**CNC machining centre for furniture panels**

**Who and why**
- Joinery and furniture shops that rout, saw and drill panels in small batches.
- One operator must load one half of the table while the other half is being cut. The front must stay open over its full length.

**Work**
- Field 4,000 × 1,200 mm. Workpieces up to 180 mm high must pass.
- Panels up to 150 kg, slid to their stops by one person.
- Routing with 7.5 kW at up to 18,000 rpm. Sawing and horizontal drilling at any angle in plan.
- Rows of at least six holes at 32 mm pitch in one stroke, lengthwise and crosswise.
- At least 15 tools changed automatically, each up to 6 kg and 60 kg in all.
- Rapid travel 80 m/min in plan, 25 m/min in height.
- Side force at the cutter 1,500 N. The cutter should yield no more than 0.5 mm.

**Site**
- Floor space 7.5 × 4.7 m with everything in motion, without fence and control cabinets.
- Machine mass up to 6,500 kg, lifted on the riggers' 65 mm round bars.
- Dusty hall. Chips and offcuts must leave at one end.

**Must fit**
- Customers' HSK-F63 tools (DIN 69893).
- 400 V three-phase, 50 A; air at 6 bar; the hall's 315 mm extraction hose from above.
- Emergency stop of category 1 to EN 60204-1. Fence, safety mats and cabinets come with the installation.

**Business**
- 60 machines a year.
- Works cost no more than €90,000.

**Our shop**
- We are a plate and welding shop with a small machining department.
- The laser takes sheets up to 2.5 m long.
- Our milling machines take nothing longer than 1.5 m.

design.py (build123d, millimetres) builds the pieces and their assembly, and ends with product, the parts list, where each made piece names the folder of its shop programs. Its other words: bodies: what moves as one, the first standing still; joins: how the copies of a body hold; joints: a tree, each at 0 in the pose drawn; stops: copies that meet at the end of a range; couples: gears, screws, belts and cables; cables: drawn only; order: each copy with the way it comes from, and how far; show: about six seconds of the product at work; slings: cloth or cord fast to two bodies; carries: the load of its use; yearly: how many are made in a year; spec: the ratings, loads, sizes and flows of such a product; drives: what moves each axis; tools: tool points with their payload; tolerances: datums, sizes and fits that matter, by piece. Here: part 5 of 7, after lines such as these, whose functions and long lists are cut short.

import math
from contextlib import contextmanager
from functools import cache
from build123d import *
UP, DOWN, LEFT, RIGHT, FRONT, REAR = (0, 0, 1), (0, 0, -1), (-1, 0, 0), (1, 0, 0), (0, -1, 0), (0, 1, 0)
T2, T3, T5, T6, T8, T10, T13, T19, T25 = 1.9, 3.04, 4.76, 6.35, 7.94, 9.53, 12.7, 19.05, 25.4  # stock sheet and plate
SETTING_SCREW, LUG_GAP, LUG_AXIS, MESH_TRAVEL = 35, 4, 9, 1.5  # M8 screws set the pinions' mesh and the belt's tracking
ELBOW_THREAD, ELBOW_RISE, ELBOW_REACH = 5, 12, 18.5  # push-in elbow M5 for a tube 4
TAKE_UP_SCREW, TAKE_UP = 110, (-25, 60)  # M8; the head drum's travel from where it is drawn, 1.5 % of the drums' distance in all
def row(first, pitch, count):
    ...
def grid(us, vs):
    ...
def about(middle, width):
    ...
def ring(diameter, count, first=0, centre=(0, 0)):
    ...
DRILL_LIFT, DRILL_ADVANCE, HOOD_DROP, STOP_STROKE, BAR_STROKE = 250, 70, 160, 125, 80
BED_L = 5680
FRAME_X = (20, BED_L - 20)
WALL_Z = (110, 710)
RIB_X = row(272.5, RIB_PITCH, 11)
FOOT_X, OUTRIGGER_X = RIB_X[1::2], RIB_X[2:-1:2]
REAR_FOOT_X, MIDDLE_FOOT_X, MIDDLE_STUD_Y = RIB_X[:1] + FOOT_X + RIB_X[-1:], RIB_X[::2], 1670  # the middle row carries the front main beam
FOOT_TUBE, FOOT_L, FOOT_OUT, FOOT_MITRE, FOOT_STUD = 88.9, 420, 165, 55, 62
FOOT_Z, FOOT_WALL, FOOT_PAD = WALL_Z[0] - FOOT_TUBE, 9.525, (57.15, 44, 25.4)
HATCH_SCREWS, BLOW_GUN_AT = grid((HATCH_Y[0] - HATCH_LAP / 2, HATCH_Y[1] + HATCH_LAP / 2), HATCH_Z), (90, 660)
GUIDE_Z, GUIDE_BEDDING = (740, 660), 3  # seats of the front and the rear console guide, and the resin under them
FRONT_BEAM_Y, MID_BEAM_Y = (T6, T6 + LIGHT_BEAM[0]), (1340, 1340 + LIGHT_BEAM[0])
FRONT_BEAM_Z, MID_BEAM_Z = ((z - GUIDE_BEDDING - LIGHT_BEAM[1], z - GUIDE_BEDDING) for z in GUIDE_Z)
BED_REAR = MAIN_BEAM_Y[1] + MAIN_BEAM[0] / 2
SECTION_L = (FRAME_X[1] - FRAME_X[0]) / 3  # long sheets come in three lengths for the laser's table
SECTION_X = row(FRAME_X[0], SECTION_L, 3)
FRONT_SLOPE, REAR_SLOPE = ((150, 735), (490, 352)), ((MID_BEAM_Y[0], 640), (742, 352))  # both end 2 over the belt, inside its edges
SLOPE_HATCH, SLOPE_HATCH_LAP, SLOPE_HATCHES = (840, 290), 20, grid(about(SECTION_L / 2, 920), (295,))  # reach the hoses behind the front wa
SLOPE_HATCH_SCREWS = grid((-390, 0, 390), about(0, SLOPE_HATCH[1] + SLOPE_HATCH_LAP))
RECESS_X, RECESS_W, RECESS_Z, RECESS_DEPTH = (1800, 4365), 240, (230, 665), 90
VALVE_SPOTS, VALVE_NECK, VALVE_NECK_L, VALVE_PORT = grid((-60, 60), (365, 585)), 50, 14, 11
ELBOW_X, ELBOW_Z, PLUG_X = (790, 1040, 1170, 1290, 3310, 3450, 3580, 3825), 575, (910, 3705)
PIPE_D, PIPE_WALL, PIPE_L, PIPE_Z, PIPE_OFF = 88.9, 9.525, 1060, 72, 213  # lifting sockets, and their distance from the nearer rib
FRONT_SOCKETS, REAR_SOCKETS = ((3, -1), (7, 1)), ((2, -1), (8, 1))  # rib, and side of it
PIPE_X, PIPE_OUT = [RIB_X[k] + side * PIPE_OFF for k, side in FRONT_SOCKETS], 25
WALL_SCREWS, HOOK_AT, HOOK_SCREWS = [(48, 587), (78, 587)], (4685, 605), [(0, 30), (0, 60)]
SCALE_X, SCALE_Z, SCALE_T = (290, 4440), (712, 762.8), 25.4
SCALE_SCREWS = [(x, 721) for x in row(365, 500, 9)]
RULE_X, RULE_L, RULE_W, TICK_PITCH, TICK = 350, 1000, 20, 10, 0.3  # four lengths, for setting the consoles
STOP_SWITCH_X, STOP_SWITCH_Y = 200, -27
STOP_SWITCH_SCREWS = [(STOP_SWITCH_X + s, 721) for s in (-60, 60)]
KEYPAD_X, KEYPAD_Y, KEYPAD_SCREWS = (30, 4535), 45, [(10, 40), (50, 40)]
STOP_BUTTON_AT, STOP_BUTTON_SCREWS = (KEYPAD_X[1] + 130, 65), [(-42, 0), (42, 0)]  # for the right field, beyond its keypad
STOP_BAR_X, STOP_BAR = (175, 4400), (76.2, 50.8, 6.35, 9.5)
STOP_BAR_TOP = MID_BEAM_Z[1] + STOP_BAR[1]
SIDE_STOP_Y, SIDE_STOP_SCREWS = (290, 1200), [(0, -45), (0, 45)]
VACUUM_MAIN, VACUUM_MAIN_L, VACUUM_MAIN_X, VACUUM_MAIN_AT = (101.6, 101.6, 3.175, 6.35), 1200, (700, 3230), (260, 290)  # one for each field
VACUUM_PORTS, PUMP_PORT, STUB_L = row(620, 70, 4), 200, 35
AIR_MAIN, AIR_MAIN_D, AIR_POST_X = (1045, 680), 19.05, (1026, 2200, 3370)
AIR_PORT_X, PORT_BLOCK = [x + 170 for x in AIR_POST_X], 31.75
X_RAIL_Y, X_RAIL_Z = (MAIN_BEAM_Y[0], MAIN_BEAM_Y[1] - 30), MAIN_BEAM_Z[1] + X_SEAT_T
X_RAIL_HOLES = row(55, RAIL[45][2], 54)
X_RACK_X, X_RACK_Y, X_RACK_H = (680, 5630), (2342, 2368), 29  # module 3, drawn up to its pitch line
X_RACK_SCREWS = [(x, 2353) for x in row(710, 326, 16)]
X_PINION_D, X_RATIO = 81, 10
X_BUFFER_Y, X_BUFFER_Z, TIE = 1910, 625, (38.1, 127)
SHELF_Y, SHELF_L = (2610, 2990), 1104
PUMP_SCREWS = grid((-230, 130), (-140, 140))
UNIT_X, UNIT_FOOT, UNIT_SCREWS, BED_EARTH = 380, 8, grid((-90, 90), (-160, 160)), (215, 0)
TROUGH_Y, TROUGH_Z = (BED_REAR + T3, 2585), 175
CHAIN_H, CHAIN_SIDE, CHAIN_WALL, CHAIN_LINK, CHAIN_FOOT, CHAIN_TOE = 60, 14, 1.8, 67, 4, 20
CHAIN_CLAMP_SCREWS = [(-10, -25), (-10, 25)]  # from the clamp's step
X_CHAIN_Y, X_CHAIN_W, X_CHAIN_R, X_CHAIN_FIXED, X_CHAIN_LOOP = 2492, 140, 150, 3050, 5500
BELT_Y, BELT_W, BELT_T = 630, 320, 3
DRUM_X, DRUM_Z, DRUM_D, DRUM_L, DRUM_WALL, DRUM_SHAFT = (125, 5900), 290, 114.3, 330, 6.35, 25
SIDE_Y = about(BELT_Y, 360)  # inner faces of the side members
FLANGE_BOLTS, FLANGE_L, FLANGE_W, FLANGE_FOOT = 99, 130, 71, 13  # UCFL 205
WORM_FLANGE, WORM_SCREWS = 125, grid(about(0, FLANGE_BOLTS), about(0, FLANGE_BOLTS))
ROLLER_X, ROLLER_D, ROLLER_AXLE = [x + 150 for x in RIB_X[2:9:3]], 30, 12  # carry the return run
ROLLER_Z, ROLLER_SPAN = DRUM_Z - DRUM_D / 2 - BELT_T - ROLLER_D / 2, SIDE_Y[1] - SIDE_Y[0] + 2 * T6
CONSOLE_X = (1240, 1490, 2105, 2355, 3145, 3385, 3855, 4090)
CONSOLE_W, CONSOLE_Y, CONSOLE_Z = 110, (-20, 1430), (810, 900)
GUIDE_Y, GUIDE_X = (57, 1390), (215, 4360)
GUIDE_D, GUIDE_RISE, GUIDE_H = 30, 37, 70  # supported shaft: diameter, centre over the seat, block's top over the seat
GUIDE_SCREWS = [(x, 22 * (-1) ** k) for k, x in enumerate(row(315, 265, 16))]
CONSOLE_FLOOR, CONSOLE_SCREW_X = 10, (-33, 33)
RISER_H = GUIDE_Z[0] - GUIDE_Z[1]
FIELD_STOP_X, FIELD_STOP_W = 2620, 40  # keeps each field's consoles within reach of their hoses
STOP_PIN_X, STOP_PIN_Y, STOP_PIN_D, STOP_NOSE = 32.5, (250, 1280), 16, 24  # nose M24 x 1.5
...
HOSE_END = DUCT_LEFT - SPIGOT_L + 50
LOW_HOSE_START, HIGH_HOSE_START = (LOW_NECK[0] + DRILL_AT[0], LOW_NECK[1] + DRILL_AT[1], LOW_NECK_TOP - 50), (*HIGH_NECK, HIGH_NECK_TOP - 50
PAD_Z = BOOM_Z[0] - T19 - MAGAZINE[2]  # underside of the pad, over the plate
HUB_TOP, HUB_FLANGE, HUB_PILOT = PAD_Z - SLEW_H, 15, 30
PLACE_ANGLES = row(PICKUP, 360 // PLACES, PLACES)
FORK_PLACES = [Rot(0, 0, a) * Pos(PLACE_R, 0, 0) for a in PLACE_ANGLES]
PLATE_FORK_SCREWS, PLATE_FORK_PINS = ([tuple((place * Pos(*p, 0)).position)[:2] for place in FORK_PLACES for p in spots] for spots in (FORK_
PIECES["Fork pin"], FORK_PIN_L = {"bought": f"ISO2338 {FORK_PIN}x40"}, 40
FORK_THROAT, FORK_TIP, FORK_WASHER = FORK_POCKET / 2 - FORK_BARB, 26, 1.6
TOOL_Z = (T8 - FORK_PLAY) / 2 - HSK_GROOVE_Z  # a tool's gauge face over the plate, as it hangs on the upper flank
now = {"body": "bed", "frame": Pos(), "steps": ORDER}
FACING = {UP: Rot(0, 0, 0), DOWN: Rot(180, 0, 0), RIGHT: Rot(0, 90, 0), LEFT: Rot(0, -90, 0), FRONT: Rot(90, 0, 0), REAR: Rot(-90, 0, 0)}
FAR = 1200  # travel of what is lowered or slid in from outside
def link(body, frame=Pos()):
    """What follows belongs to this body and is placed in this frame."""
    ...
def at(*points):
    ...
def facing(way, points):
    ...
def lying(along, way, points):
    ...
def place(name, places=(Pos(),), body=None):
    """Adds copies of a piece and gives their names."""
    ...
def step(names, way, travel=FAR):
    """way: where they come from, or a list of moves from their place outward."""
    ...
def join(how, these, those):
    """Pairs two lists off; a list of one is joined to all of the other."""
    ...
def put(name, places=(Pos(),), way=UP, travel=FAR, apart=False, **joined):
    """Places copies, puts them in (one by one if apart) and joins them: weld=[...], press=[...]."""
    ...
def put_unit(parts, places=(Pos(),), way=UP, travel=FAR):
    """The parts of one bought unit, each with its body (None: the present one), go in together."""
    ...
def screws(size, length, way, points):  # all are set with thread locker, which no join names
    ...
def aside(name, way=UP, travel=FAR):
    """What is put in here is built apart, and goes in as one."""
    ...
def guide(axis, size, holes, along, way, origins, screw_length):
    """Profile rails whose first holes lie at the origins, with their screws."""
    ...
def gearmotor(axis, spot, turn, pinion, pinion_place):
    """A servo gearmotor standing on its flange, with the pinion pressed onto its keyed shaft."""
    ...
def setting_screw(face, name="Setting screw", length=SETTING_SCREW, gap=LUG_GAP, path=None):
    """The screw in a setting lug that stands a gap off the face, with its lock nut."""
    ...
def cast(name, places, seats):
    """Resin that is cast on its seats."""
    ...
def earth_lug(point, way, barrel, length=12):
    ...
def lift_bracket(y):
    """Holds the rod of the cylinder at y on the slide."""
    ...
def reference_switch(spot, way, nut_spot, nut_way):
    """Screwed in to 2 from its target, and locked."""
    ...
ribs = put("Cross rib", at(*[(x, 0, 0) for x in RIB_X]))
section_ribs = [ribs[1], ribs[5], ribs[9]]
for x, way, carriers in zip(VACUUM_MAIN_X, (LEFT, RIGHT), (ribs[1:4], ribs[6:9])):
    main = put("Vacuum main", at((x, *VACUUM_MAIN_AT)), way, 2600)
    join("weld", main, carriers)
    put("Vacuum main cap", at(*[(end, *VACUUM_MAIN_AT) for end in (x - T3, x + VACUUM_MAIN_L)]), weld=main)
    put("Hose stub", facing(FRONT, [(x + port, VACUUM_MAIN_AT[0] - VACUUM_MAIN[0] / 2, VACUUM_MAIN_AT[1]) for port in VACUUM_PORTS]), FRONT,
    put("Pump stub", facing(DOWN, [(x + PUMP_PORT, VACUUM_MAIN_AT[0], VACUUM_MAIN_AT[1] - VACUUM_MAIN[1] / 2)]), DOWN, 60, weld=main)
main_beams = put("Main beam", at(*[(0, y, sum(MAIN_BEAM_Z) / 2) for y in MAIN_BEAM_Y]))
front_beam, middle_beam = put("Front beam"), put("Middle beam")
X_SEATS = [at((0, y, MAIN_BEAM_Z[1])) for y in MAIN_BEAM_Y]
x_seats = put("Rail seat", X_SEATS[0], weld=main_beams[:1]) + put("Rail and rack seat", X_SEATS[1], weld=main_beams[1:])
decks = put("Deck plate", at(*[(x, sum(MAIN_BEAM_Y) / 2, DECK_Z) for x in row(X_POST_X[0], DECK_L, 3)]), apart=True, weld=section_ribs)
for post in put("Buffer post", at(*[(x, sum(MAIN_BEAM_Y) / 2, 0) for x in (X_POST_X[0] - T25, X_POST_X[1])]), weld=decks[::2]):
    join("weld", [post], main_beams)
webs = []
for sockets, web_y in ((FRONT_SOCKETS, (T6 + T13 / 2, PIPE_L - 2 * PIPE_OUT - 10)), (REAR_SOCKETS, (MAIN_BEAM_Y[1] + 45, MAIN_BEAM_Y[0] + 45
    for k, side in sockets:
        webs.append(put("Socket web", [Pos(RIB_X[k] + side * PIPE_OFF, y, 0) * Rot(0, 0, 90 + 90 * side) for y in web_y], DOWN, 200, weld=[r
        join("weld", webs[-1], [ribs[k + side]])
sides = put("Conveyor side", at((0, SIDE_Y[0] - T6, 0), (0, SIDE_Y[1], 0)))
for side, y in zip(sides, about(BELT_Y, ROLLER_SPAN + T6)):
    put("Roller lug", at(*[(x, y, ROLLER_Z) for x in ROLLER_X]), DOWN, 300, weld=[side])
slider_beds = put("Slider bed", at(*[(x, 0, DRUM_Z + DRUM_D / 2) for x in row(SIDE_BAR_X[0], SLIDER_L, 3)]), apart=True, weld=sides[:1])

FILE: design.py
PLATE_Y = (SIDE_Y[0] - T10, SIDE_Y[1] + T10)  # outer faces of the drum plates
tail_plates = put("Tail plate", at(*[(DRUM_X[0], y, DRUM_Z) for y in (PLATE_Y[0], SIDE_Y[1])]), weld=sides)
BELT_LUGS = [lying(way, RIGHT, [(DRUM_X[0] + FLANGE_L / 2, y + LUG_AXIS * way[1], DRUM_Z)])[0] for way, y in zip((FRONT, REAR), PLATE_Y)]
put("Setting lug", BELT_LUGS, weld=tail_plates)
head_plates = put("Head plate", at(*[(DRUM_X[1], y, DRUM_Z) for y in (PLATE_Y[0], SIDE_Y[1])]), weld=sides)
TAKE_UP_FACES = [lying(way, LEFT, [(DRUM_X[1] - width / 2, y + LUG_AXIS * way[1], DRUM_Z)])[0] for way, y, width in zip((FRONT, REAR), PLATE_Y, (FLANGE_W, WORM_FLANGE))]
put("Setting lug", [face * Pos(0, 0, -TAKE_UP[0]) for face in TAKE_UP_FACES], weld=head_plates)
SLOPES = [[Pos(x, *low) * Rot(math.degrees(math.atan2(high[1] - low[1], high[0] - low[0])), 0, 0) for x in SECTION_X] for low, high in (FRONT_SLOPE, REAR_SLOPE[::-1])]
slopes = [put(name, places, apart=True, weld=section_ribs) for name, places in zip(("Front slope", "Rear slope"), SLOPES)]
put("Chip wall", at(*[(x, MID_BEAM_Y[1], 0) for x in SECTION_X]), apart=True, weld=middle_beam)
feet = put("Foot", at(*[(x, -FOOT_OUT, FOOT_Z) for x in FOOT_X]), FRONT, weld=ribs[1::2])
feet += put("Foot", [Pos(x, BED_REAR + FOOT_OUT, FOOT_Z) * Rot(0, 0, 180) for x in REAR_FOOT_X], REAR, weld=[ribs[RIB_X.index(x)] for x in REAR_FOOT_X])
middle_feet = put("Foot", [Pos(x, MIDDLE_STUD_Y + FOOT_STUD, FOOT_Z) * Rot(0, 0, 180) for x in MIDDLE_FOOT_X], DOWN, 200, weld=ribs[::2])
outriggers = put("Outrigger", at(*[(x, 0, FOOT_Z) for x in OUTRIGGER_X]), REAR, weld=ribs[2:-1:2])
SHELVES = [(sum(OUTRIGGER_X[k:k + 2]) / 2, sum(SHELF_Y) / 2) for k in (0, 2)]
shelves = put("Pump shelf", at(*at_z(WALL_Z[0], SHELVES)), weld=outriggers[::2])
join("weld", shelves, outriggers[1::2])
put("Chain trough", at(*[(x, 0, 0) for x in SECTION_X]), REAR, apart=True, weld=main_beams[1:])
stop_bars = put("Stop bar", at(*[(x, 0, 0) for x in STOP_BAR_X]), weld=middle_beam)
join("weld", stop_bars, slopes[0][::2])
posts = put("Pipe post", at(*[(x, 0, 0) for x in AIR_POST_X]), weld=[slopes[1][int((x - FRAME_X[0]) // SECTION_L)] for x in AIR_POST_X])
with aside("air main"):
    main = put("Air main", at((0, *AIR_MAIN)))
    for x in AIR_PORT_X:
        put("Port block", at((x, *AIR_MAIN)), RIGHT, STOP_BAR_X[1], weld=main)
join("weld", main, posts + stop_bars)
plates = []
for name, x in (("Left", RECESS_X[0]), ("Middle", None), ("Right", RECESS_X[1])):
    if x is None:
        plates += put(f"{name} front plate", way=FRONT, weld=front_beam)
        continue
    with aside(f"{name.lower()} front plate", FRONT):
        plates += put(f"{name} front plate", weld=front_beam)
        put("Valve recess", at((x, 0, 0)), REAR, weld=plates[-1:])
join("weld", plates, [ribs[1], ribs[5], ribs[7]])
walls = put("Left end wall", way=LEFT, weld=front_beam) + put("Right end wall", way=RIGHT, weld=front_beam)
join("weld", walls, middle_beam)
join("weld", [both[0] for both in webs[:len(FRONT_SOCKETS)]], plates[::2])
for (k, side), both, way in zip(FRONT_SOCKETS + REAR_SOCKETS, webs, (FRONT, FRONT, REAR, REAR)):
    join("weld", put("Lifting socket", at((RIB_X[k] + side * PIPE_OFF, -PIPE_OUT if way == FRONT else SHELF_Y[0] - PIPE_L, PIPE_Z)), way), both)
STUDS = grid(FOOT_X, (FOOT_STUD - FOOT_OUT,)) + grid(REAR_FOOT_X, (BED_REAR + FOOT_OUT - FOOT_STUD,))
MIDDLE_STUDS, FOOT_NUT_Z = grid(MIDDLE_FOOT_X, (MIDDLE_STUD_Y,)), FOOT_Z + FOOT_WALL + FOOT_PAD[2]
put("Foot pad", at(*at_z(FOOT_Z + FOOT_WALL, STUDS)), UP, 100, weld=feet)
put("Foot pad", at(*at_z(FOOT_Z + FOOT_WALL, MIDDLE_STUDS)), REAR, 100, weld=middle_feet)
put("Nut M20", at(*at_z(FOOT_NUT_Z, MIDDLE_STUDS)), REAR, 100)
put("Levelling foot", at(*at_z(0, STUDS + MIDDLE_STUDS)), DOWN, 90)
put("Nut M20", at(*at_z(FOOT_NUT_Z, STUDS)), UP, 100 - FOOT_PAD[2])
cast("Rail bedding", X_SEATS[0], x_seats[:1])
cast("Rail and rack bedding", X_SEATS[1], x_seats[1:])
GUIDE_SEATS = list(zip(GUIDE_Y, GUIDE_Z))
cast("Guide bedding", at(*at_x(0, GUIDE_SEATS)), front_beam + middle_beam)

# ---- Conveyor drums
for k, x in enumerate(DRUM_X):
    link(("tail drum", "head drum")[k])
    middle = facing(REAR, [(x, BELT_Y, DRUM_Z)])
    with aside(now["body"], (DOWN, RIGHT)[k], 400):
        shaft = put("Drum shaft", middle)
        discs = put("Drum disc", [middle[0] * Pos(0, 0, s * (DRUM_L - T6) / 2) for s in (-1, 1)], REAR, apart=True, weld=shaft)
        join("weld", put("Drum tube", middle, REAR), discs)
    drum = now["body"]
    link("bed")
    for way, y in zip((FRONT, REAR), PLATE_Y):
        spot = Pos(x, y, DRUM_Z) * FACING[way]
        if k and way == REAR:
            _, sleeve = put_unit({"Belt motor": None, "Belt motor shaft": drum}, [spot * Rot(0, 0, 180)], way)
            bolts = moved(WORM_SCREWS, x, DRUM_Z)
        else:
            _, sleeve = put_unit({"Bearing flange": None, "Bearing insert": drum}, [spot * Rot(0, 0, 90 * k)], [(0, 100 * way[1], 0), (0, 0, -400)])
            bolts = ring(FLANGE_BOLTS, 2, 90 * k, (x, DRUM_Z))
        for bolt in bolts:
            put("Nut M12", facing(REAR if way == FRONT else FRONT, at_y(y - T10 * way[1], [bolt])), UP if bolt[1] > DRUM_Z + 1 else DOWN, 60 if k else 400)
        screws(12, 35, way, at_y(y + FLANGE_FOOT * way[1], bolts))
        join("press", sleeve, shaft)  # they slide on, and the units' own set screws and clamping bush grip the shaft
now["steps"].append({"put": place("Chip belt", at((sum(DRUM_X) / 2, BELT_Y, DRUM_Z))), "in_place": "threaded"})
for k, x in enumerate(ROLLER_X, 1):
    put_unit({"Roller axle": None, "Return roller": f"return roller {k}"}, facing(REAR, [(x, BELT_Y, ROLLER_Z)]), DOWN, 400)
    for way, y in zip((FRONT, REAR), about(BELT_Y, ROLLER_SPAN + 2 * T6)):
        screws(8, 20, way, [(x, y, ROLLER_Z)])
for face in BELT_LUGS:
    setting_screw(face)
for face in TAKE_UP_FACES:
    setting_screw(face, "Take-up screw", TAKE_UP_SCREW, -TAKE_UP[0] + LUG_GAP, [(-52, 0, 0), (0, 0, -50), (20, 0, 0), (0, 0, -400)])
put("Hatch cover", way=LEFT, travel=100)
screws(6, 8, LEFT, at_x(-T2, HATCH_SCREWS))
for way, x in ((LEFT, 0), (RIGHT, BED_L)):
    put("Lead gland", facing(way, [(x, *BLOW_GUN_AT)]), way, 40)

# ---- On the bed
guide("X", 45, X_RAIL_HOLES, RIGHT, UP, [(X_RAIL_HOLES[0], y, X_RAIL_Z) for y in X_RAIL_Y], 40)
put("X rack", at((0, 0, X_RAIL_Z)))
screws(8, 35, UP, at_z(X_RAIL_Z + X_RACK_H - 9, X_RACK_SCREWS))
for x, way in zip(X_POST_X, (RIGHT, LEFT)):
    put("Large buffer", facing(way, [(x, X_BUFFER_Y, X_BUFFER_Z)]), way, 60)
strip = put("Scale strip", way=FRONT)
put("Flat screw", facing(FRONT, at_y(T6 - SCALE_T, SCALE_SCREWS)), FRONT, 40)
put("Rule", at(*[(x, T6 - (SCALE_T + RULE_W) / 2, SCALE_Z[1]) for x in row(RULE_X, RULE_L, 4)]), apart=True, glue=strip)
put("Stop switch", way=FRONT)
screws(6, 40, FRONT, at_y(STOP_SWITCH_Y, STOP_SWITCH_SCREWS))
for x in KEYPAD_X:
    put_unit({"Keypad case": None, "Keypad panel": None}, at((x, KEYPAD_Y, FRONT_BEAM_Z[1])))
    screws(6, 12, UP, at_z(FRONT_BEAM_Z[1] + 6, moved(KEYPAD_SCREWS, x, KEYPAD_Y)))
put("Stop button", at((*STOP_BUTTON_AT, FRONT_BEAM_Z[1])))
screws(6, 12, UP, at_z(FRONT_BEAM_Z[1] + 5, moved(STOP_BUTTON_SCREWS, *STOP_BUTTON_AT)))
put("Hose hook", at((HOOK_AT[0], 0, HOOK_AT[1])), FRONT, 100)
screws(6, 10, FRONT, at_y(-T3, moved(HOOK_SCREWS, *HOOK_AT)))
screws(6, 8, FRONT, at_y(0, WALL_SCREWS))
VALVES = [p for x in RECESS_X for p in moved(VALVE_SPOTS, x)]
put("Vacuum valve", facing(FRONT, at_y(T6 + RECESS_DEPTH, VALVES)), FRONT, 150)
for u, z in VALVE_SPOTS:  # the nuts come in through the nearest hatch, past the rib
    way_in = [(0, 12, 0), (160 if u > 0 else -60, 0, 0), (0, 0, 480 - z), (0, 220, 0), (0, 0, 600)]
    put("Valve nut", facing(REAR, [(x + u, T6 + RECESS_DEPTH + T5, z) for x in RECESS_X]), way_in)
for slope in SLOPES[0]:  # the covers go on once the hoses behind the front wall are laid
    way = tuple(Plane(slope).z_dir)
    for spot in SLOPE_HATCHES:
        cover = slope * Pos(*spot, T3)
        under_bar = any(abs(cover.position.X - x) < SLOPE_HATCH[0] / 2 for x in STOP_BAR_X)
        put("Slope cover", [cover], [tuple(15 * v for v in way)] + [(math.copysign(400, BED_L / 2 - cover.position.X), 0, 0)] * under_bar + [(0, 0, 600)])
        screws(5, 8, way, [tuple((slope * Pos(*p, T3 + T2)).position) for p in moved(SLOPE_HATCH_SCREWS, *spot)])
put("Hose elbow", facing(FRONT, at_y(0, grid(ELBOW_X, (ELBOW_Z,)))), FRONT, 100)
put("Blanking plug", facing(FRONT, at_y(0, grid(PLUG_X, (ELBOW_Z,)))), FRONT, 100)
put("Stop valve", facing(RIGHT, [(x + T13, AIR_MAIN[0], AIR_VALVE_Z) for x in AIR_POST_X]), [(30, 0, 0), (0, -60, 0), (0, 0, 600)])
put("Push-in elbow", lying(DOWN, FRONT, [(x, AIR_MAIN[0] - PORT_BLOCK / 2, AIR_MAIN[1]) for x in AIR_PORT_X]), FRONT, 30)
SIDE_STOPS = grid(STOP_BAR_X, SIDE_STOP_Y)
for k, (x, y) in enumerate(SIDE_STOPS):
    put_unit({"Side stop": None, "Side stop pin": f"side stop {k + 1}"}, at((x, y, STOP_BAR_TOP)))
    screws(6, 16, UP, at_z(STOP_BAR_TOP + 10, moved(SIDE_STOP_SCREWS, x, y)))
SHELF_Z = WALL_Z[0] + T10
for (x, y), name in zip(SHELVES, ("Connector box", "Spindle cooler")):
    put("Vacuum pump", at((x, y, SHELF_Z)))
    screws(8, 20, UP, at_z(SHELF_Z + 12, moved(PUMP_SCREWS, x, y)))
    put(name, at((x + UNIT_X, y, SHELF_Z)))
    screws(8, 16, UP, at_z(SHELF_Z + UNIT_FOOT, moved(UNIT_SCREWS, x + UNIT_X, y)))
BED_LUG = (*moved([BED_EARTH], *SHELVES[0])[0], SHELF_Z)
earth_lug(BED_LUG, UP, FRONT, 10)

# ---- Consoles
CONSOLES = [f"console {k + 1}" for k in range(len(CONSOLE_X))]
for y, z in GUIDE_SEATS:
    stop = place("Field stop", at((FIELD_STOP_X, y, z))) if y == GUIDE_Y[0] else []
    step(place("Console guide", at((0, y, z))) + stop + [n for x, body in zip(CONSOLE_X, CONSOLES) for n in place("Console block", at((x, y, z)), body)], UP)
    screws(6, 16, UP, at_z(z + 6, moved(GUIDE_SCREWS, 0, y)))
for k, (x, body) in enumerate(zip(CONSOLE_X, CONSOLES)):
    link(body, Pos(x, 0, 0))
    cheek, face, with_bar = CONSOLE_W / 2 + T2, END_Y[0] - T2, k % 2 == 0
    put("Console riser", at((0, GUIDE_Y[1], GUIDE_Z[1] + GUIDE_H)))
    with aside(body):
        beam = put("Console")
        put("Console cap", at((0, CONSOLE_Y[1], 0)), REAR, 40)
        put("Channel plug", facing(REAR, at_y(CONSOLE_Y[1] + T2, CHANNELS)), REAR, 30)
        put("Hose barb", facing(FRONT, at_y(CONSOLE_Y[0], CHANNELS)), FRONT, 40)
        put("Port valve", at(*at_z(CONSOLE_Z[1], grid((CHANNELS[1][0],), PORT_Y))), UP, 20)
        put("Lead gland", facing(DOWN, at_z(CONSOLE_Z[0], LEAD_HOLES)), DOWN, 40)
        for n, y in enumerate(STOP_PIN_Y):
            put_unit({"Stop cylinder": None, "Stop pin": f"stop pin {2 * k + n + 1}"}, at((STOP_PIN_X, y, CONSOLE_Z[0])), DOWN, 120)
        board_face = LED_GROOVE - BOARD_T - CONSOLE_W / 2
        put("LED board", lying(REAR, LEFT, [(board_face + BOARD_T, LED_Y, LED_Z)]), LEFT, 40)
        put("LED spacer", facing(LEFT, at_x(board_face, LED_SCREWS)), LEFT, 40)
        put("LED cover", lying(REAR, LEFT, [(board_face, LED_Y, LED_Z)]), LEFT, 40)
        screws(3, 12, LEFT, at_x(board_face - LED_ROOM - 1.5, LED_SCREWS))
        with aside(f"{body} end", FRONT, 300):
            end = put("Console end")
            put("Console cheek", at((-cheek, 0, 0), (CONSOLE_W / 2, 0, 0)), weld=end)
            put("Console valves", at((0, HOSE_Y, END_Z[0])), REAR, 200)
            put("Hose gland", facing(DOWN, [(0, HOSE_Y, END_Z[0] - T2)]), DOWN, 40)
            put("Lever valve", [Pos(LEVER_AT[0], face, LEVER_AT[1]) * FACING[FRONT] * Rot(0, 0, LEVER_TURN)], FRONT, 80)
            put("Panel nut", facing(REAR, at_y(END_Y[0], [LEVER_AT])), REAR, 200)
            put("Vacuum button", facing(FRONT, at_y(face, [BUTTON_AT])), FRONT, 60, snap=end)
        screws(5, 12, LEFT, at_x(-cheek, END_SCREWS))
        if with_bar:
            put("Regulator bracket", way=RIGHT, travel=200)
            put_unit({"Regulator case": None, "Regulator knob": None}, facing(FRONT, at_y(REGULATOR_Y - T5, [REGULATOR_AT])), FRONT, 100)
            put("Nut M12", facing(REAR, at_y(REGULATOR_Y, [REGULATOR_AT])), REAR, 40)
            for y in BAR_CYLINDER_Y:
                put_unit({"Bar cylinder": None, "Bar rod": f"loading bar {k // 2 + 1}"}, at((BAR_X, y, 0)), RIGHT, 200)
                screws(6, 75, RIGHT, at_x(BAR_X + BAR_CYLINDER_W / 2, moved(BAR_CYLINDER_SCREWS, y)))
        screws(5, 16 if with_bar else 12, RIGHT, at_x(cheek + T5 * with_bar, END_SCREWS))
    for y, length in zip(GUIDE_Y, (20, 20 + RISER_H)):
        screws(8, length, UP, at_z(CONSOLE_ROOM_Z[0], grid(CONSOLE_SCREW_X, (y,))))
    for name, cups in (("Large cup", LARGE_CUPS), ("Small cup", SMALL_CUPS)):
        for y in [y for n, y in cups if n == k]:
            put(name, at((0, y, CONSOLE_Z[1])), rests=beam)  # at work the first vacuum circuit holds it down
    if with_bar:
        link(f"loading bar {k // 2 + 1}", Pos(x + BAR_X, 0, 0))
        put("Loading bar")
        put("Flat screw", at(*at_z(BAR_Z[1], grid((0,), BAR_CYLINDER_Y))), UP, 40)
        put("Ball roller", at(*at_z(BAR_Z[1], grid((0,), BAR_ROLLER_Y))), UP, 40)

# ---- Column and arm
link("column", COLUMN)
for x in X_BLOCK_X:
    put("X block", at(*at_z(X_RAIL_Z, grid((x,), X_RAIL_Y))), RIGHT)
X_LUG = lying(UP, REAR, [(X_DRIVE[0], X_DRIVE[1] + SERVO["X"][0] / 2, FOOT_BAR_Z[1] + LUG_AXIS)])[0]
with aside("column"):
    bars = put("Foot bar", [Pos(TIE_X, y, FOOT_BAR_Z[0]) * Rot(0, 0, turn) for y, turn in zip(X_RAIL_Y, (0, 180))])
    join("weld", put("Tie bar", at((TIE_X, 0, 0))), bars)
    shells = put("Left column shell")
    join("weld", shells, bars)
    column_ribs = put("Column rib", at((0, 0, COLUMN_Z[0] + 20), (0, 0, sum(COLUMN_Z) / 2)), RIGHT, weld=shells)
    shells += put("Right column shell", way=RIGHT, weld=shells[:1])
    join("weld", shells[1:], bars)
    cap = put("Column cap")
    join("weld", cap, shells)
    plate = put("Drive plate", way=REAR, weld=bars[1:])
    put("Chain driver", way=REAR, weld=plate)
    put("Setting lug", [X_LUG], weld=plate)
    arm = put("Arm", weld=cap)
    spine = put("Spine", weld=arm)
    Y_SEATS = lying(REAR, LEFT, [(x, 0, z) for x, z in Y_RAIL_AT])
    y_seats = put("Arm rail seat", Y_SEATS, LEFT, weld=arm + spine)
    put("Arm bulkhead", way=FRONT, weld=arm)
    put("Buffer lug", way=FRONT, weld=arm)
    boom = put("Magazine boom", way=REAR, weld=put("Arm rear plate", way=REAR, weld=arm))
    put("Boom end", way=LEFT, weld=boom)
    put("Magazine pad", at((*MAGAZINE[:2], BOOM_Z[0] - T19)), DOWN, weld=boom)
    put("Cable riser", way=REAR, weld=boom)
    cast("Arm rail bedding", Y_SEATS, y_seats)
    for spot in X_LIMITS:
        reference_switch((*spot, X_RAIL_Z + X_RACK_H + 70), UP, (*spot, FOOT_BAR_Z[1] - T25), DOWN)
cast("Block bedding", at(*at_z(FOOT_BAR_Z[0] - BLOCK_BEDDING, grid(X_BLOCK_X, X_RAIL_Y))), bars)
screws(12, 40, UP, at_z(FOOT_BAR_Z[1] - 13, [p for y in X_RAIL_Y for p in moved(FOOT_BAR_SCREWS, TIE_X, y)]))
gearmotor("X", (*X_DRIVE, FOOT_BAR_Z[1]), 0, "X pinion", Pos(0, 0, FOOT_BAR_Z[1] - SERVO["X"][7]))
setting_screw(X_LUG)
put("X pinion guard", way=REAR, travel=300)
screws(6, 12, REAR, at_y(DRIVE_PLATE_Y[1] + T2, X_GUARD_SCREWS))
link("bed")
put("X energy chain", at((X_CHAIN_LOOP, X_CHAIN_Y, TROUGH_Z)), RIGHT, 3000)
put("Nut M6", facing(DOWN, at_z(TROUGH_Z - T3, X_CHAIN_SCREWS)), DOWN, 40)
screws(6, 12, UP, at_z(TROUGH_Z + CHAIN_FOOT, X_CHAIN_SCREWS))
link("column", COLUMN)
put("Chain clamp", [Pos(*X_CLAMP) * Rot(0, 0, -90)], REAR)
screws(6, 25, UP, at_z(X_CLAMP[2] + T19, X_CLAMP_SCREWS))

for name, spot in (("Lubrication pump", LUBE_AT), ("Remote IO box", IO_BOX_AT)):
    put(name, at((COLUMN_X[1], *spot)), RIGHT)
    screws(6, 16, RIGHT, at_x(COLUMN_X[1] + 5, moved(SIDE_UNIT_SCREWS, *spot)))
earth_lug((COLUMN_X[1], *COLUMN_EARTH), RIGHT, REAR)
guide("Y", 30, Y_RAIL_HOLES, REAR, LEFT, [(x, Y_RAIL_HOLES[0], z) for x, z in Y_RAIL_AT], 25)
put("Y rack", at((0, 0, SPINE_Z[1])))
screws(6, 25, UP, at_z(SPINE_Z[1] + Y_RACK_H - 7, Y_RACK_SCREWS))
put("Reference cam", way=LEFT)
screws(6, 16, LEFT, at_x(7 - T13, grid(CAM_SCREWS, (CAM_Z,))))
for y, way in ((ARM_Y[0] + T19, REAR), (ARM_Y[1], FRONT)):
    put("Buffer", facing(way, [(Y_BUFFER_X, y, Y_BUFFER_Z)]), way, 40)
put("Chain tray")
screws(6, 12, UP, at_z(TRAY_FLOOR, TRAY_SCREWS))

# ---- Saddle
link("saddle", HEAD_FRAME)
for y in Y_BLOCK_Y[::-1]:
    put("Y block", lying(REAR, LEFT, [(x, y, z) for x, z in Y_RAIL_AT]), FRONT, 2200)
Y_LUG = lying(UP, LEFT, [(Y_DRIVE[0] - SERVO["Y"][0] / 2, Y_DRIVE[1], LEDGE_Z[1] + LUG_AXIS)])[0]
with aside("saddle", LEFT):
    plate = put("Saddle plate")
    ledge = put("Saddle ledge", way=RIGHT, weld=plate)
    hanger = put("Saddle hanger", way=DOWN, weld=ledge)
    join("weld", put("Saddle striker", at(*[(0, y, 0) for y in about(0, SADDLE_Y[1] - SADDLE_Y[0] - T13)]), DOWN, weld=plate), hanger)
    join("weld", put("Saddle gusset", at(*[(SADDLE_X[1], y, LEDGE_Z[1]) for y in about(0, 340)]), RIGHT, weld=plate), ledge)
    cheeks = put("Saddle cheek", at(*[(0, y, 0) for y in CHEEK_Y]), LEFT, weld=plate)
    join("weld", put("Z motor plate"), cheeks)
    put("Chain arm", way=RIGHT, weld=plate)
    put("Chain bracket", way=RIGHT, weld=plate)
    put("Setting lug", [Y_LUG], weld=ledge)
    reference_switch((-T13 - 70, *Y_SENSOR), LEFT, (SADDLE_X[1], *Y_SENSOR), RIGHT)
    for spot in Y_LIMITS:
        reference_switch((*spot, SPINE_Z[1] + Y_RACK_H + 70), UP, (*spot, LEDGE_Z[1]), UP)
    for spot in Z_LIMITS:
        reference_switch((SCREW_X + 42 + 70, *spot), RIGHT, (SADDLE_X[1], *spot), RIGHT)
screws(8, 35, LEFT, at_x(SADDLE_X[0], Y_BLOCK_SCREWS[0]))
screws(8, 20, LEFT, at_x(HANGER_X[0] + 8.2, Y_BLOCK_SCREWS[1]))
gearmotor("Y", (*Y_DRIVE, LEDGE_Z[1]), 0, "Y pinion", Pos(0, 0, LEDGE_Z[1] - SERVO["Y"][7]))
setting_screw(Y_LUG)
put("Head valves", at((SADDLE_X[1], *HEAD_VALVES_AT)), RIGHT)
screws(6, 16, RIGHT, at_x(SADDLE_X[1] + 5, moved(SIDE_UNIT_SCREWS, *HEAD_VALVES_AT)))
earth_lug((SADDLE_X[1], *SADDLE_EARTH), RIGHT, UP)
link("column", COLUMN)
put("Arm end cover", way=FRONT)
screws(8, 20, FRONT, at_y(ARM_Y[0] - T6, END_PLATE_SCREWS))
screws(5, 16, FRONT, at_y(ARM_Y[0] - T6, ARM_EDGE_SCREWS + SPINE_EDGE_SCREWS))
put("Y energy chain", [Pos(sum(TRAY_X) / 2, Y_CHAIN_LOOP, TRAY_FLOOR) * Rot(0, 0, -90)])
screws(6, 16, UP, at_z(TRAY_FLOOR + CHAIN_FOOT, Y_CHAIN_SCREWS))
link("saddle", HEAD_FRAME)
put("Chain clamp", at(Y_CLAMP))
screws(6, 30, UP, at_z(CHAIN_ARM_Z + T19, moved(CHAIN_CLAMP_SCREWS, *Y_CLAMP[:2])))

# ---- Z drive
guide("Z", 25, Z_RAIL_HOLES, UP, LEFT, [(CHEEK_X[0], y, Z_RAIL_HOLES[0]) for y in CHEEK_Y], 25)
on_screw = lambda z: at((SCREW_X, 0, z))
with aside("ball screw", LEFT):
    screw, nut = place("Ball screw", on_screw(SCREW_TOP), "Z rotor"), place("Ball nut", on_screw(NUT_Z), "slide")
    step(screw + nut, UP)
    link("slide", HEAD_FRAME)
    put("Nut bracket")
    screws(8, 25, DOWN, at_z(NUT_Z - NUT_FLANGE, moved(NUT_SCREWS, SCREW_X)))
    link("saddle", HEAD_FRAME)
    ring_buffer = put("Ring buffer", facing(DOWN, [(SCREW_X, 0, TOP_BLOCK_Z)]))
    join("press", ring_buffer, put("Bearing block", on_screw(TOP_BLOCK_Z + SCREW_BLOCK_H / 2)))
    put_unit({"Thrust outer ring": None, "Thrust inner ring": "Z rotor"}, on_screw(SCREW_TOP))
    put("Bearing cover", on_screw(TOP_COVER_Z))
    screws(6, 16, UP, at_z(TOP_COVER_Z + COVER[3], moved(COVER_SCREWS, SCREW_X)))
    ring_buffer = put("Ring buffer", on_screw(LOW_BLOCK_Z + SCREW_BLOCK_H), DOWN)
    low_block = put("Bearing block", facing(DOWN, [(SCREW_X, 0, LOW_BLOCK_Z + SCREW_BLOCK_H / 2)]), DOWN, press=ring_buffer)
    outer, _ = put_unit({"Floating outer ring": None, "Floating inner ring": "Z rotor"}, on_screw(LOW_COVER_Z + BEARING_W), DOWN)
    join("press", outer, low_block)
    put("Outer spacer", on_screw(LOW_COVER_Z), DOWN, 60)
    link("Z rotor", HEAD_FRAME)
    put("Screw lock nut", facing(DOWN, [(SCREW_X, 0, LOW_COVER_Z + BEARING_W)]), DOWN, 60)
    put("Bearing spacer", on_screw(TOP_COVER_Z))
    put("Screw lock nut", on_screw(SCREW_TOP + LOCK_NUT_Z))
    coupling = put("Coupling", on_screw(SCREW_TOP + JOURNAL_TOP + 3), clamp=screw)
    link("saddle", HEAD_FRAME)
    put("Bearing cover", facing(DOWN, [(SCREW_X, 0, LOW_COVER_Z)]), DOWN, 60)
    screws(6, 16, DOWN, at_z(LOW_COVER_Z - COVER[3], moved(COVER_SCREWS, SCREW_X)))
screws(10, 110, LEFT, at_x(SCREW_BLOCK_X[0] + 11, grid(SCREW_BLOCK_SCREWS, (TOP_BLOCK_Z + SCREW_BLOCK_H / 2, LOW_BLOCK_Z + SCREW_BLOCK_H / 2))))
join("clamp", coupling, put_unit({"Z motor": None, "Z rotor": "Z rotor"}, on_screw(Z_MOTOR_Z))[1])
screws(8, 30, UP, at_z(Z_MOTOR_Z + FLANGE_T, servo_screws("Z", (SCREW_X, 0))))

# ---- Slide, spindle and C axis
link("slide", HEAD_FRAME)
for z in Z_BLOCK_Z:
    put("Z block", lying(UP, LEFT, [(CHEEK_X[0], y, z) for y in CHEEK_Y]))
slide = put("Z slide", way=LEFT)
screws(8, 30, LEFT, at_x(SLIDE_X[0] + 8.4, Z_BLOCK_SCREWS))
screws(10, 30, LEFT, at_x(SLIDE_X[0] + 11, NUT_BRACKET_SCREWS))
put("Dowel", facing(LEFT, at_x(SPINDLE_BACK + 80, SPINDLE_DOWELS)), LEFT, 100, press=slide)
put("Spindle bracket", way=LEFT)
on_spindle = lambda z: at((*SPINDLE, z))
with aside("spindle", LEFT):
    housing, shaft = place("Spindle housing"), place("Spindle shaft", on_spindle(NOSE_Z), "spindle")
    step(housing + shaft, UP)
    put("Nose plate", way=DOWN)
    screws(6, 16, DOWN, at_z(SPINDLE_Z[0] - T13 + 7, NOSE_PLATE_SCREWS))
    link("C ring", HEAD_FRAME)
    with aside("C ring", DOWN):
        put("C ring", on_spindle(C_RING_TOP))
        put_unit({"C outer ring": None, "C inner ring": "slide"}, on_spindle(C_BEARING_Z[0]))
        put("C retainer", on_spindle(C_BEARING_Z[1]))
        screws(4, 10, UP, at_z(C_BEARING_Z[1] + T3, moved(C_RETAINER_SCREWS, *SPINDLE)))
    link("slide", HEAD_FRAME)
    put("Nose nut", on_spindle(C_BEARING_Z[0] - 10), DOWN)
screws(10, 100, LEFT, at_x(SPINDLE_BACK - 20, SPINDLE_SCREWS))
gearmotor("C", (*C_DRIVE, SPINDLE_Z[0]), 180, "C pinion", Pos(0, 0, C_BEARING_Z[1] - C_GEAR_W - 3) * Rot(0, 0, C_PINION_TURN))
put("C pinion guard", way=DOWN, travel=100)
screws(4, 45, DOWN, at_z(C_GUARD_Z[0], C_GUARD_SCREWS))
earth_lug((SLIDE_X[0], *SLIDE_EARTH), LEFT, FRONT)
link("saddle", HEAD_FRAME)
put("Z energy chain", lying(DOWN, RIGHT, [(SLIDE_X[1], Z_CHAIN_Y, Z_CHAIN_LOOP)]), FRONT)
put("Chain clamp", lying(FRONT, RIGHT, [Z_CLAMP]), REAR, 60)
screws(6, 25, RIGHT, at_x(Z_CLAMP[0] + T19, Z_CLAMP_SCREWS))
link("slide", HEAD_FRAME)
screws(6, 16, RIGHT, at_x(SLIDE_X[1] + CHAIN_FOOT, Z_CHAIN_SCREWS))
link("spindle", HEAD_FRAME)
put("Router tool", on_spindle(NOSE_Z), DOWN, 60, press=shaft)  # the drawbar pulls it into the taper

# ---- High hood
link("slide", HEAD_FRAME)
guide("Drill", 20, DRILL_RAIL_HOLES, UP, LEFT, [(SLIDE_X[0], y, DRILL_RAIL_HOLES[0]) for y in (*DRILL_RAIL_Y, HOOD_RAIL_Y)], 20)
link("hood", HEAD_FRAME)
for z in HOOD_BLOCK_Z:
    put("Drill block", lying(UP, LEFT, [(SLIDE_X[0], HOOD_RAIL_Y, z)]))
put("Hood carrier", way=LEFT)
screws(6, 20, LEFT, at_x(CARRIAGE_X[0] + 8, HOOD_BLOCK_SCREWS))
put_unit({"Hood cylinder": None, "Hood rod": "slide"}, way=LEFT)
screws(6, 75, LEFT, at_x(HOOD_ROD[0] - HOOD_CYLINDER_W / 2, HOOD_CYLINDER_SCREWS))
lift_bracket(HOOD_RAIL_Y)
link("hood", HEAD_FRAME)
with aside("high hood", [(0, 0, -330), (-FAR, 0, 0)]):
    deck = put("High hood deck")
    lower = put("High hood lower front", way=FRONT, weld=deck) + put("High hood lower rear", way=REAR, weld=deck)
    upper = put("High hood upper front", weld=lower[:1]) + put("High hood upper rear", weld=lower[1:])
    join("weld", [lower[0], upper[0]], [lower[1], upper[1]])
    cap = put("High hood cap")
    join("weld", cap, upper)
    high_neck = put("High neck", at((*HIGH_NECK, HIGH_HOOD[2][2] + T2)), weld=cap)
    join("weld", put("Hood stay", way=RIGHT, weld=deck), lower[1:])
    put("High brush", way=DOWN)
    screws(5, 16, UP, at_z(HOOD_DECK_Z, HIGH_BRUSH_SCREWS))
screws(8, 20, LEFT, at_x(CARRIAGE_X[0] - T5, HOOD_STAY_SCREWS))

# ---- Drill unit
link("drill unit", HEAD_FRAME)
for z in DRILL_BLOCK_Z:
    put("Drill block", lying(UP, LEFT, [(SLIDE_X[0], y, z) for y in DRILL_RAIL_Y]))
link("drill unit", DRILL_FRAME)
with aside("drill block", LEFT):
    drill_bars = put("Long drill bar") + put("Cross drill bar", way=FRONT)
    screws(8, 110, REAR, at_y(X_BAR_Y[1], BAR_TIE_SCREWS))
    for k, spot in enumerate(QUILLS):
        gear, turned_spot = f"drill gear {k + 1}", Pos(*spot, 0) * Rot(0, 0, 180 * GEAR_MODULE / DRILL_PITCH * (k % 2 == 0))
        sleeve, shaft, _ = put_unit({"Quill sleeve": None, "Quill shaft": gear, "Quill": f"drill {k + 1}"}, [turned_spot], DOWN, 160)
        join("press", sleeve, [drill_bars[k > DRILL_ROW]])
        wheel = place("Drill gear", [turned_spot * Pos(0, 0, GEAR_Z)], gear)
        step(wheel, UP, 40)
        circlip = place("Gear circlip", [turned_spot * Pos(0, 0, CIRCLIP_Z)], gear)
        step(circlip, UP, 20)
        join("snap", circlip, shaft)
    for bar, spots in zip(drill_bars, (LID_DOWELS_X, LID_DOWELS_Y)):
        put("Lid dowel", at(*at_z(DRILL_BAR_Z[1] - 12, spots)), UP, 40, press=[bar])
    put("Gear lid")
    put("Push-in elbow", lying(UP, REAR, at_y(X_BAR_Y[1], AIR_PORTS_REAR)), REAR, 30)
    put("Push-in elbow", lying(UP, LEFT, at_x(-Y_BAR_W / 2, AIR_PORTS_LEFT)), LEFT, 30)
    screws(6, 30, UP, at_z(LID_TOP - 7, LID_SCREWS_X + LID_SCREWS_Y))
    put("Drill carrier", way=RIGHT)
    screws(8, 30, RIGHT, at_x(CARRIER_X[1] - 9, X_BAR_SCREWS))
    step(place("Cross head case") + place("Cross head", at((*CROSS_HEAD_AT, 0)), "cross head"), FRONT)
    screws(8, 30, RIGHT, at_x(CARRIER_X[1] - 9, CROSS_HEAD_SCREWS))
screws(6, 20, LEFT, at_x(CARRIER_X[0] + 8, DRILL_BLOCK_SCREWS))
put_unit({"Lift cylinder": None, "Lift rod": "slide"}, way=LEFT)
screws(8, 90, LEFT, at_x(CARRIER_X[0] - LIFT_W, CARRIER_LIFT_SCREWS))
lift_bracket(LIFT_Y)
link("drill unit", DRILL_FRAME)
with aside("low hood", LEFT):
    deck = put("Low hood deck")
    skirt = put("Low hood front", way=DOWN, weld=deck) + put("Low hood rear", way=DOWN, weld=deck)
    shoulder = put("Shoulder front", weld=deck) + put("Shoulder rear", weld=deck)
    join("weld", [skirt[0], shoulder[0]], [skirt[1], shoulder[1]])
    cap = put("Low hood cap")
    join("weld", cap, shoulder)
    low_neck = put("Low neck", at((*LOW_NECK, SHOULDER[1][2] + T2)), weld=cap)
    put("Low brush", way=DOWN)
    screws(5, 12, FRONT, at_y(LOW_HOOD_Y[0] - T2, LOW_BRUSH_FRONT))
    screws(5, 12, LEFT, at_x(LOW_HOOD_X[0] - T2, LOW_BRUSH_LEFT))
screws(6, 12, UP, at_z(LID_TOP + T2, DECK_SCREWS))
for name, holes in (("Small bush", AIR_TUBE_HOLES), ("Large bush", CROSS_HEAD_HOLES)):
    put(name, at(*at_z(LID_TOP + T2, holes)), UP, 20, snap=deck)
with aside("drill motor", [(0, 0, 40), (-15, 0, 0), (0, 0, FAR)]):
    _, rotor = put_unit({"Drill motor": None, "Drill rotor": "drill motor"}, [Pos(*DRILL_MOTOR, LID_TOP) * Rot(0, 0, 180)])
    wheel = place("Drill gear", [Pos(*DRILL_MOTOR, GEAR_Z) * Rot(0, 0, 180)], "drill motor")
    step(wheel, DOWN, 40)
    join("press", wheel, rotor)
screws(8, 30, UP, at_z(LID_TOP + FLANGE_T, servo_screws("Drill", DRILL_MOTOR)))
put("Box bracket")
screws(6, 20, UP, at_z(LID_TOP + T2 + T6, BOX_FOOT_SCREWS))
put("Valve terminal")
screws(5, 16, REAR, at_y(BOX_Y[1] + T6 + VALVE_BASE, VALVE_SCREWS))
put("Terminal box", way=LEFT)
screws(5, 8, FRONT, at_y(BOX_Y[1] - BOX_WALL, BOX_SCREWS))
put("Valve driver board", facing(FRONT, at_y(BOARD_Y, [BOX_MIDDLE])), FRONT, 130)
screws(3, 8, FRONT, at_y(BOARD_Y - BOARD_T, moved(DRIVER_SCREWS, *BOX_MIDDLE)))
put("Terminal box lid", way=LEFT)
screws(4, 12, FRONT, at_y(BOX_Y[0], BOX_LID_SCREWS))

# ---- Extraction
link("saddle", HEAD_FRAME)
LEG_Y = CHEEK_Y[1] + CHEEK_T / 2 + T10 / 2
with aside("manifold"):
    shell = put("Manifold shell")
    put("Manifold front", at((0, DUCT_Y[0], 0)), RIGHT, weld=shell)
    put("Manifold end", at((0, DUCT_Y[1] - T3, 0)), RIGHT, weld=shell)
    put("Gate guide", at((0, 0, DUCT_Z[0]), (0, 0, DUCT_Z[1] - 25.4)), RIGHT, weld=shell)
    put("Manifold back", way=RIGHT, weld=shell)
    put("Manifold rib", at(*[(0, y, 0) for y in DUCT_RIB_Y]), LEFT, weld=shell)
    put("Actuator pad", at(*at_x(DUCT_LEFT, GATE_SCREWS)), LEFT, weld=shell)
    put("Manifold leg", at((0, -LEG_Y, 0), (0, LEG_Y, 0)), DOWN, weld=shell)
    spigots = [put(name, facing(LEFT, at_x(DUCT_LEFT, [spot])), LEFT, weld=shell) for name, spot in zip(("Small spigot", "Large spigot"), SPIGOTS)]
for way in (FRONT, REAR):
    screws(10, 30, way, at_y(way[1] * (LEG_Y + T10 / 2), LEG_SCREWS))
put_unit({"Gate actuator": None, "Gate rod": "gate"}, way=LEFT)
screws(5, 12, LEFT, at_x(GATE_FOOT_X[0], GATE_SCREWS))
link("gate", HEAD_FRAME)
put("Blast gate", way=FRONT)
screws(6, 12, FRONT, at_y(GATE_TAB_Y - T2, [GATE_ROD]))
link("saddle", HEAD_FRAME)
put("Duct elbow", at((DUCT_RIGHT, *OUTLET)), RIGHT)
screws(6, 12, RIGHT, at_x(DUCT_RIGHT + 5, OUTLET_SCREWS))

for name, clip, start, spot, spigot, neck, body in (("Low hose", "Small hose clip", LOW_HOSE_START, SPIGOTS[0], spigots[0], low_neck, "drill unit"),
                                                    ("High hose", "Large hose clip", HIGH_HOSE_START, SPIGOTS[1], spigots[1], high_neck, "hood")):
    link(body, HEAD_FRAME)
    put(clip, at(start), UP, 100, clamp=neck)
    link("saddle", HEAD_FRAME)
    hose = place(name)
    join("clamp", put(clip, facing(LEFT, at_x(HOSE_END, [spot])), LEFT, 100, clamp=spigot), hose)
    now["steps"].append({"put": hose, "in_place": "opened"})  # squeezed short and slid onto both ends

# ---- Magazine
link("column", MAGAZINE_FRAME)
INDEXER_Z = PAD_Z + T19 + T8
_, hollow_shaft = put_unit({"Index motor": None, "Index motor shaft": "magazine"}, at((0, 0, INDEXER_Z)), REAR)
screws(8, 30, DOWN, at_z(PAD_Z + 9, INDEXER_SCREWS))
put_unit({"Slew outer ring": None, "Slew inner ring": "magazine"}, at((0, 0, HUB_TOP)), DOWN, 200)
screws(5, 30, DOWN, at_z(HUB_TOP + 5.5, SLEW_OUTER_SCREWS))
link("magazine", MAGAZINE_FRAME)
put("Magazine hub", way=DOWN, travel=200, press=hollow_shaft)  # it slides in, and the gearbox's own clamping bush grips it
screws(5, 30, DOWN, at_z(HUB_TOP - HUB_FLANGE, SLEW_INNER_SCREWS))
with aside("magazine plate", [(0, 0, -100), (0, FAR, 0)]):
    put("Fork pin", at(*at_z(T8 - FORK_PIN_L, PLATE_FORK_PINS)), UP, 50, press=put("Magazine plate"))
    forks = put("Tool fork", FORK_PLACES)
    put("Fork washer", at(*at_z(T8, PLATE_FORK_SCREWS)), UP, 30)
    screws(6, 20, UP, at_z(T8 + FORK_WASHER, PLATE_FORK_SCREWS))
    for angle, fork, fork_place in list(zip(PLACE_ANGLES, forks, FORK_PLACES))[1:]:  # the first place is the spindle's tool's
        name = ANGLE_HEADS.get(angle % 360, "Router tool" if 10 <= angle % 360 <= 170 else "Tool holder")
        put(name, [fork_place * Pos(0, 0, TOOL_Z)], ring(2, 1, angle)[0] + (0,), 150, snap=[fork])
screws(10, 30, DOWN, at_z(-T13, HUB_SCREWS))


# ======================================================================================== motion
def world(frame, point):
    return [round(v, 2) for v in (frame * Pos(*point)).position]


def hinge(name, on, frame, point, axis=UP, **more):
    return {"name": name, "type": "hinge", "on": on, "moves": more.pop("moves", name), "at": world(frame, point), "axis": list(axis), **more}


def slider(name, on, frame, point, axis, span, **more):
    return {**hinge(name, on, frame, point, axis, range=[round(end, 2) for end in span], **more), "type": "slide"}


def drive(joint, by, rated, peak, speed, **more):
    return {"joint": joint, "by": by, "rated": rated, "peak": peak, "speed": speed, **more}


def pair(*names, copy=1):
    return [f"{name}-{copy}" for name in names]


def geared(follows, leader, ratio, between, **more):
    return {"follows": follows, "drive": leader, "ratio": ratio, "between": between, **more}


JOINTS = [  # X, Y and Z are given from buffer to buffer
    slider("X", "bed", COLUMN, (TIE_X, X_RAIL_Y[0], X_RAIL_Z), RIGHT, X_STOPS, moves="column"),
    slider("Y", "column", HEAD_FRAME, (Y_RAIL_AT[0][0], 0, Y_RAIL_AT[0][1]), REAR, Y_STOPS, moves="saddle"),
    slider("Z", "saddle", HEAD_FRAME, (SCREW_X, 0, NUT_Z), UP, Z_STOPS, moves="slide"),
    hinge("C", "slide", HEAD_FRAME, (*SPINDLE, C_BEARING_Z[0]), moves="C ring", range=[-180, 180]),
    hinge("spindle", "slide", HEAD_FRAME, (*SPINDLE, NOSE_Z)),
    hinge("magazine", "column", MAGAZINE_FRAME, (0, 0, HUB_TOP)),
    slider("drill lift", "slide", DRILL_FRAME, (*LIFT_AT, LIFT_Z), UP, (0, DRILL_LIFT), moves="drill unit"),
    slider("hood", "slide", HEAD_FRAME, (*HOOD_ROD, HOOD_CYLINDER_Z[0]), UP, (-HOOD_DROP, 0)),
    hinge("drill motor", "drill unit", DRILL_FRAME, (*DRILL_MOTOR, GEAR_Z)),
    slider("cross head", "drill unit", DRILL_FRAME, (*CROSS_HEAD_AT, GEAR_Z), UP, (-DRILL_ADVANCE, 0)),
    slider("gate", "saddle", HEAD_FRAME, at_y(GATE_TAB_Y, [GATE_ROD])[0], REAR, (-GATE_STROKE, 0)),
    hinge("Z rotor", "saddle", HEAD_FRAME, (SCREW_X, 0, SCREW_TOP)),
    *[hinge(name, "bed", Pos(), (x, BELT_Y, DRUM_Z), REAR) for name, x in zip(("tail drum", "head drum"), DRUM_X)],
    *[hinge(f"return roller {k}", "bed", Pos(), (x, BELT_Y, ROLLER_Z), REAR) for k, x in enumerate(ROLLER_X, 1)],
]
DRIVES = [
    drive("X", pair("X motor", "X rotor"), 3400, 9000, 1333, brake=True),
    drive("Y", pair("Y motor", "Y rotor"), 1850, 4900, 1333, brake=True),
    drive("Z", pair("Z motor", "Z rotor"), 3400, 9000, 417, brake=True),
    drive("C", pair("C motor", "C rotor"), 80, 240, 240, brake=True),
    drive("spindle", pair("Spindle housing", "Spindle shaft"), 6, 9, 108000),
    drive("magazine", pair("Index motor", "Index motor shaft"), 80, 200, 120, brake=True),
    drive("drill lift", pair("Lift cylinder", "Lift rod"), 1680, 1870, 300),
    drive("hood", pair("Hood cylinder", "Hood rod"), 630, 754, 300),
    drive("drill motor", pair("Drill motor", "Drill rotor"), 5.2, 10, 24000),
    drive("cross head", pair("Cross head case", "Cross head"), 600, 750, 300),
    drive("gate", pair("Gate actuator", "Gate rod"), 140, 188, 400),
    drive("head drum", pair("Belt motor", "Belt motor shaft"), 60, 90, 210),
]
COUPLES = [
    geared("X pinion", "X", -360 / (math.pi * X_PINION_D), pair("X pinion", "X rack"), unit=True),
    geared("Y pinion", "Y", -360 / (math.pi * Y_PINION_D), pair("Y pinion", "Y rack"), unit=True),
    geared("Z rotor", "Z", -360 / SCREW_LEAD, pair("Ball screw", "Ball nut"), unit=True),
    geared("C pinion", "C", -C_TEETH[0] / C_TEETH[1], pair("C pinion", "C ring")),
    {"follows": "tail drum", "drive": "head drum", "between": ["Drum tube-1", "Drum tube-2"], "belt": "Chip belt-1"},
    *[{"follows": f"return roller {k}", "drive": "head drum", "between": [f"Return roller-{k}", "Drum tube-2"], "belt": "Chip belt-1", "crossed": True} for k in range(1, len(ROLLER_X) + 1)],
]
STOPS = [{"joint": joint, "at": round(end, 2), "between": [striker, buffer]} for joint, ends, strikers, buffers in (
    ("X", X_STOPS, ("Tie bar-1", "Tie bar-1"), ("Large buffer-1", "Large buffer-2")),
    ("Y", Y_STOPS, ("Saddle striker-1", "Saddle striker-2"), ("Buffer-1", "Buffer-2")),
    ("Z", Z_STOPS, ("Ball nut-1", "Ball nut-1"), ("Ring buffer-2", "Ring buffer-1"))) for end, striker, buffer in zip(ends, strikers, buffers)]
for axis, on, frame, point, ratio in (("X", "column", COLUMN, (*X_DRIVE, FOOT_BAR_Z[1]), X_RATIO), ("Y", "saddle", HEAD_FRAME, (*Y_DRIVE, LEDGE_Z[1]), Y_RATIO),
                                      ("C", "slide", HEAD_FRAME, (*C_DRIVE, SPINDLE_Z[0]), C_RATIO)):
    JOINTS += [hinge(f"{axis} {part}", on, frame, point) for part in ("pinion", "rotor")]
    COUPLES.append(geared(f"{axis} rotor", f"{axis} pinion", ratio, pair(f"{axis} rotor", f"{axis} reducer shaft"), unit=True))
for k, spot in enumerate(QUILLS, 1):
    gear, first = f"drill gear {k}", k == 1
    JOINTS += [hinge(gear, "drill unit", DRILL_FRAME, (*spot, GEAR_Z)), slider(f"drill {k}", gear, DRILL_FRAME, (*spot, BIT_TIP), UP, (-DRILL_ADVANCE, 0))]
    COUPLES.append(geared(gear, "drill motor" if first else f"drill gear {k - 1}", -1, [f"Drill gear-{k}", f"Drill gear-{len(QUILLS) + 1 if first else k - 1}"]))
    DRIVES.append(drive(f"drill {k}", pair("Quill shaft", "Quill", copy=k), 130, 150, 300))
for k, spot in enumerate(SIDE_STOPS, 1):
    JOINTS.append(slider(f"side stop {k}", "bed", Pos(), (*spot, STOP_BAR_TOP), UP, (0, STOP_STROKE)))
    DRIVES.append(drive(f"side stop {k}", pair("Side stop", "Side stop pin", copy=k), 430, 480, 300))

# A console is pushed by hand until it meets its neighbour, a stop bar or the field stop; the brakes of its blocks hold it.
BRACKET_GAP, HEAD_GAP, END_GAP, FIELD_GAP = REGULATOR_EDGE + CONSOLE_W / 2 + T2, 2 * (CONSOLE_W / 2 + T2 + 5), (CONSOLE_W + STOP_BAR[0]) / 2, (CONSOLE_W + FIELD_STOP_W) / 2
NEIGHBOURS = (STOP_BAR_X[0], *CONSOLE_X, STOP_BAR_X[1])
for k, (x, body) in enumerate(zip(CONSOLE_X, CONSOLES)):
    gaps = [END_GAP if n in (0, len(CONSOLE_X)) else (HEAD_GAP, BRACKET_GAP)[n % 2] for n in (k, k + 1)]
    left, right = NEIGHBOURS[k] + gaps[0], NEIGHBOURS[k + 2] - gaps[1]
    span = (left - x, min(right, FIELD_STOP_X - FIELD_GAP) - x) if x < FIELD_STOP_X else (max(left, FIELD_STOP_X + FIELD_GAP) - x, right - x)
    JOINTS.append(slider(body, "bed", Pos(), (x, GUIDE_Y[0], GUIDE_Z[0] + GUIDE_RISE), RIGHT, span, holds_by=[f"Console block-{k + 1}", "Console guide-1"]))
    for n, y in enumerate(STOP_PIN_Y, 2 * k + 1):
        JOINTS.append(slider(f"stop pin {n}", body, Pos(), (x + STOP_PIN_X, y, CONSOLE_Z[0]), UP, (0, STOP_STROKE)))
        DRIVES.append(drive(f"stop pin {n}", pair("Stop cylinder", "Stop pin", copy=n), 260, 290, 300))
    if k % 2 == 0:
        JOINTS.append(slider(f"loading bar {k // 2 + 1}", body, Pos(), (x + BAR_X, BAR_CYLINDER_Y[0], BAR_Z[0]), UP, (0, BAR_STROKE)))
        DRIVES.append(drive(f"loading bar {k // 2 + 1}", pair("Bar cylinder", "Bar rod", copy=k + 1), 2100, 2350, 200))

# The chains roll and the hoses bend between their two bodies; they carry no load
SLINGS = [["X energy chain-1", "bed", "column"], ["Y energy chain-1", "column", "saddle"], ["Z energy chain-1", "saddle", "slide"],
          ["Low hose-1", "saddle", "drill unit"], ["High hose-1", "saddle", "hood"]]

# From a cup to its console's barb, from a hose stub to the pump's, and along the air main. The first two are vacuum, 0.8 bar under the room's pressure
ELBOW_MOUTHS = at_z(AIR_MAIN[1] - ELBOW_REACH + 2, grid(AIR_PORT_X, (AIR_MAIN[0] - PORT_BLOCK / 2 - ELBOW_RISE,)))
CHANNEL_X, STUB_OUT = CONSOLE_X[0] + CHANNELS[1][0], VACUUM_MAIN[0] / 2 + STUB_L - 2
FLOWS = [
    {"of": "air", "bar": 0.8, "in": [CHANNEL_X, LARGE_CUPS[0][1], CONSOLE_Z[1] + CUP_H - 5], "out": [CHANNEL_X, CONSOLE_Y[0] - BARB_L + 2, CHANNELS[1][1]], "bore": 3},
    {"of": "air", "bar": 0.8, "in": [VACUUM_MAIN_X[0] + VACUUM_PORTS[0], VACUUM_MAIN_AT[0] - STUB_OUT, VACUUM_MAIN_AT[1]],
     "out": [VACUUM_MAIN_X[0] + PUMP_PORT, VACUUM_MAIN_AT[0], VACUUM_MAIN_AT[1] - STUB_OUT], "bore": 8},
    {"of": "air", "bar": 6, "in": list(ELBOW_MOUTHS[1]), "out": list(ELBOW_MOUTHS[0]), "bore": 2},
]

front_stops = lambda lift: {f"stop pin {2 * k + 1}": lift for k in range(4)}
drill_row = lambda advance: {f"drill {k + 1}": advance for k in range(DRILL_ROW)}
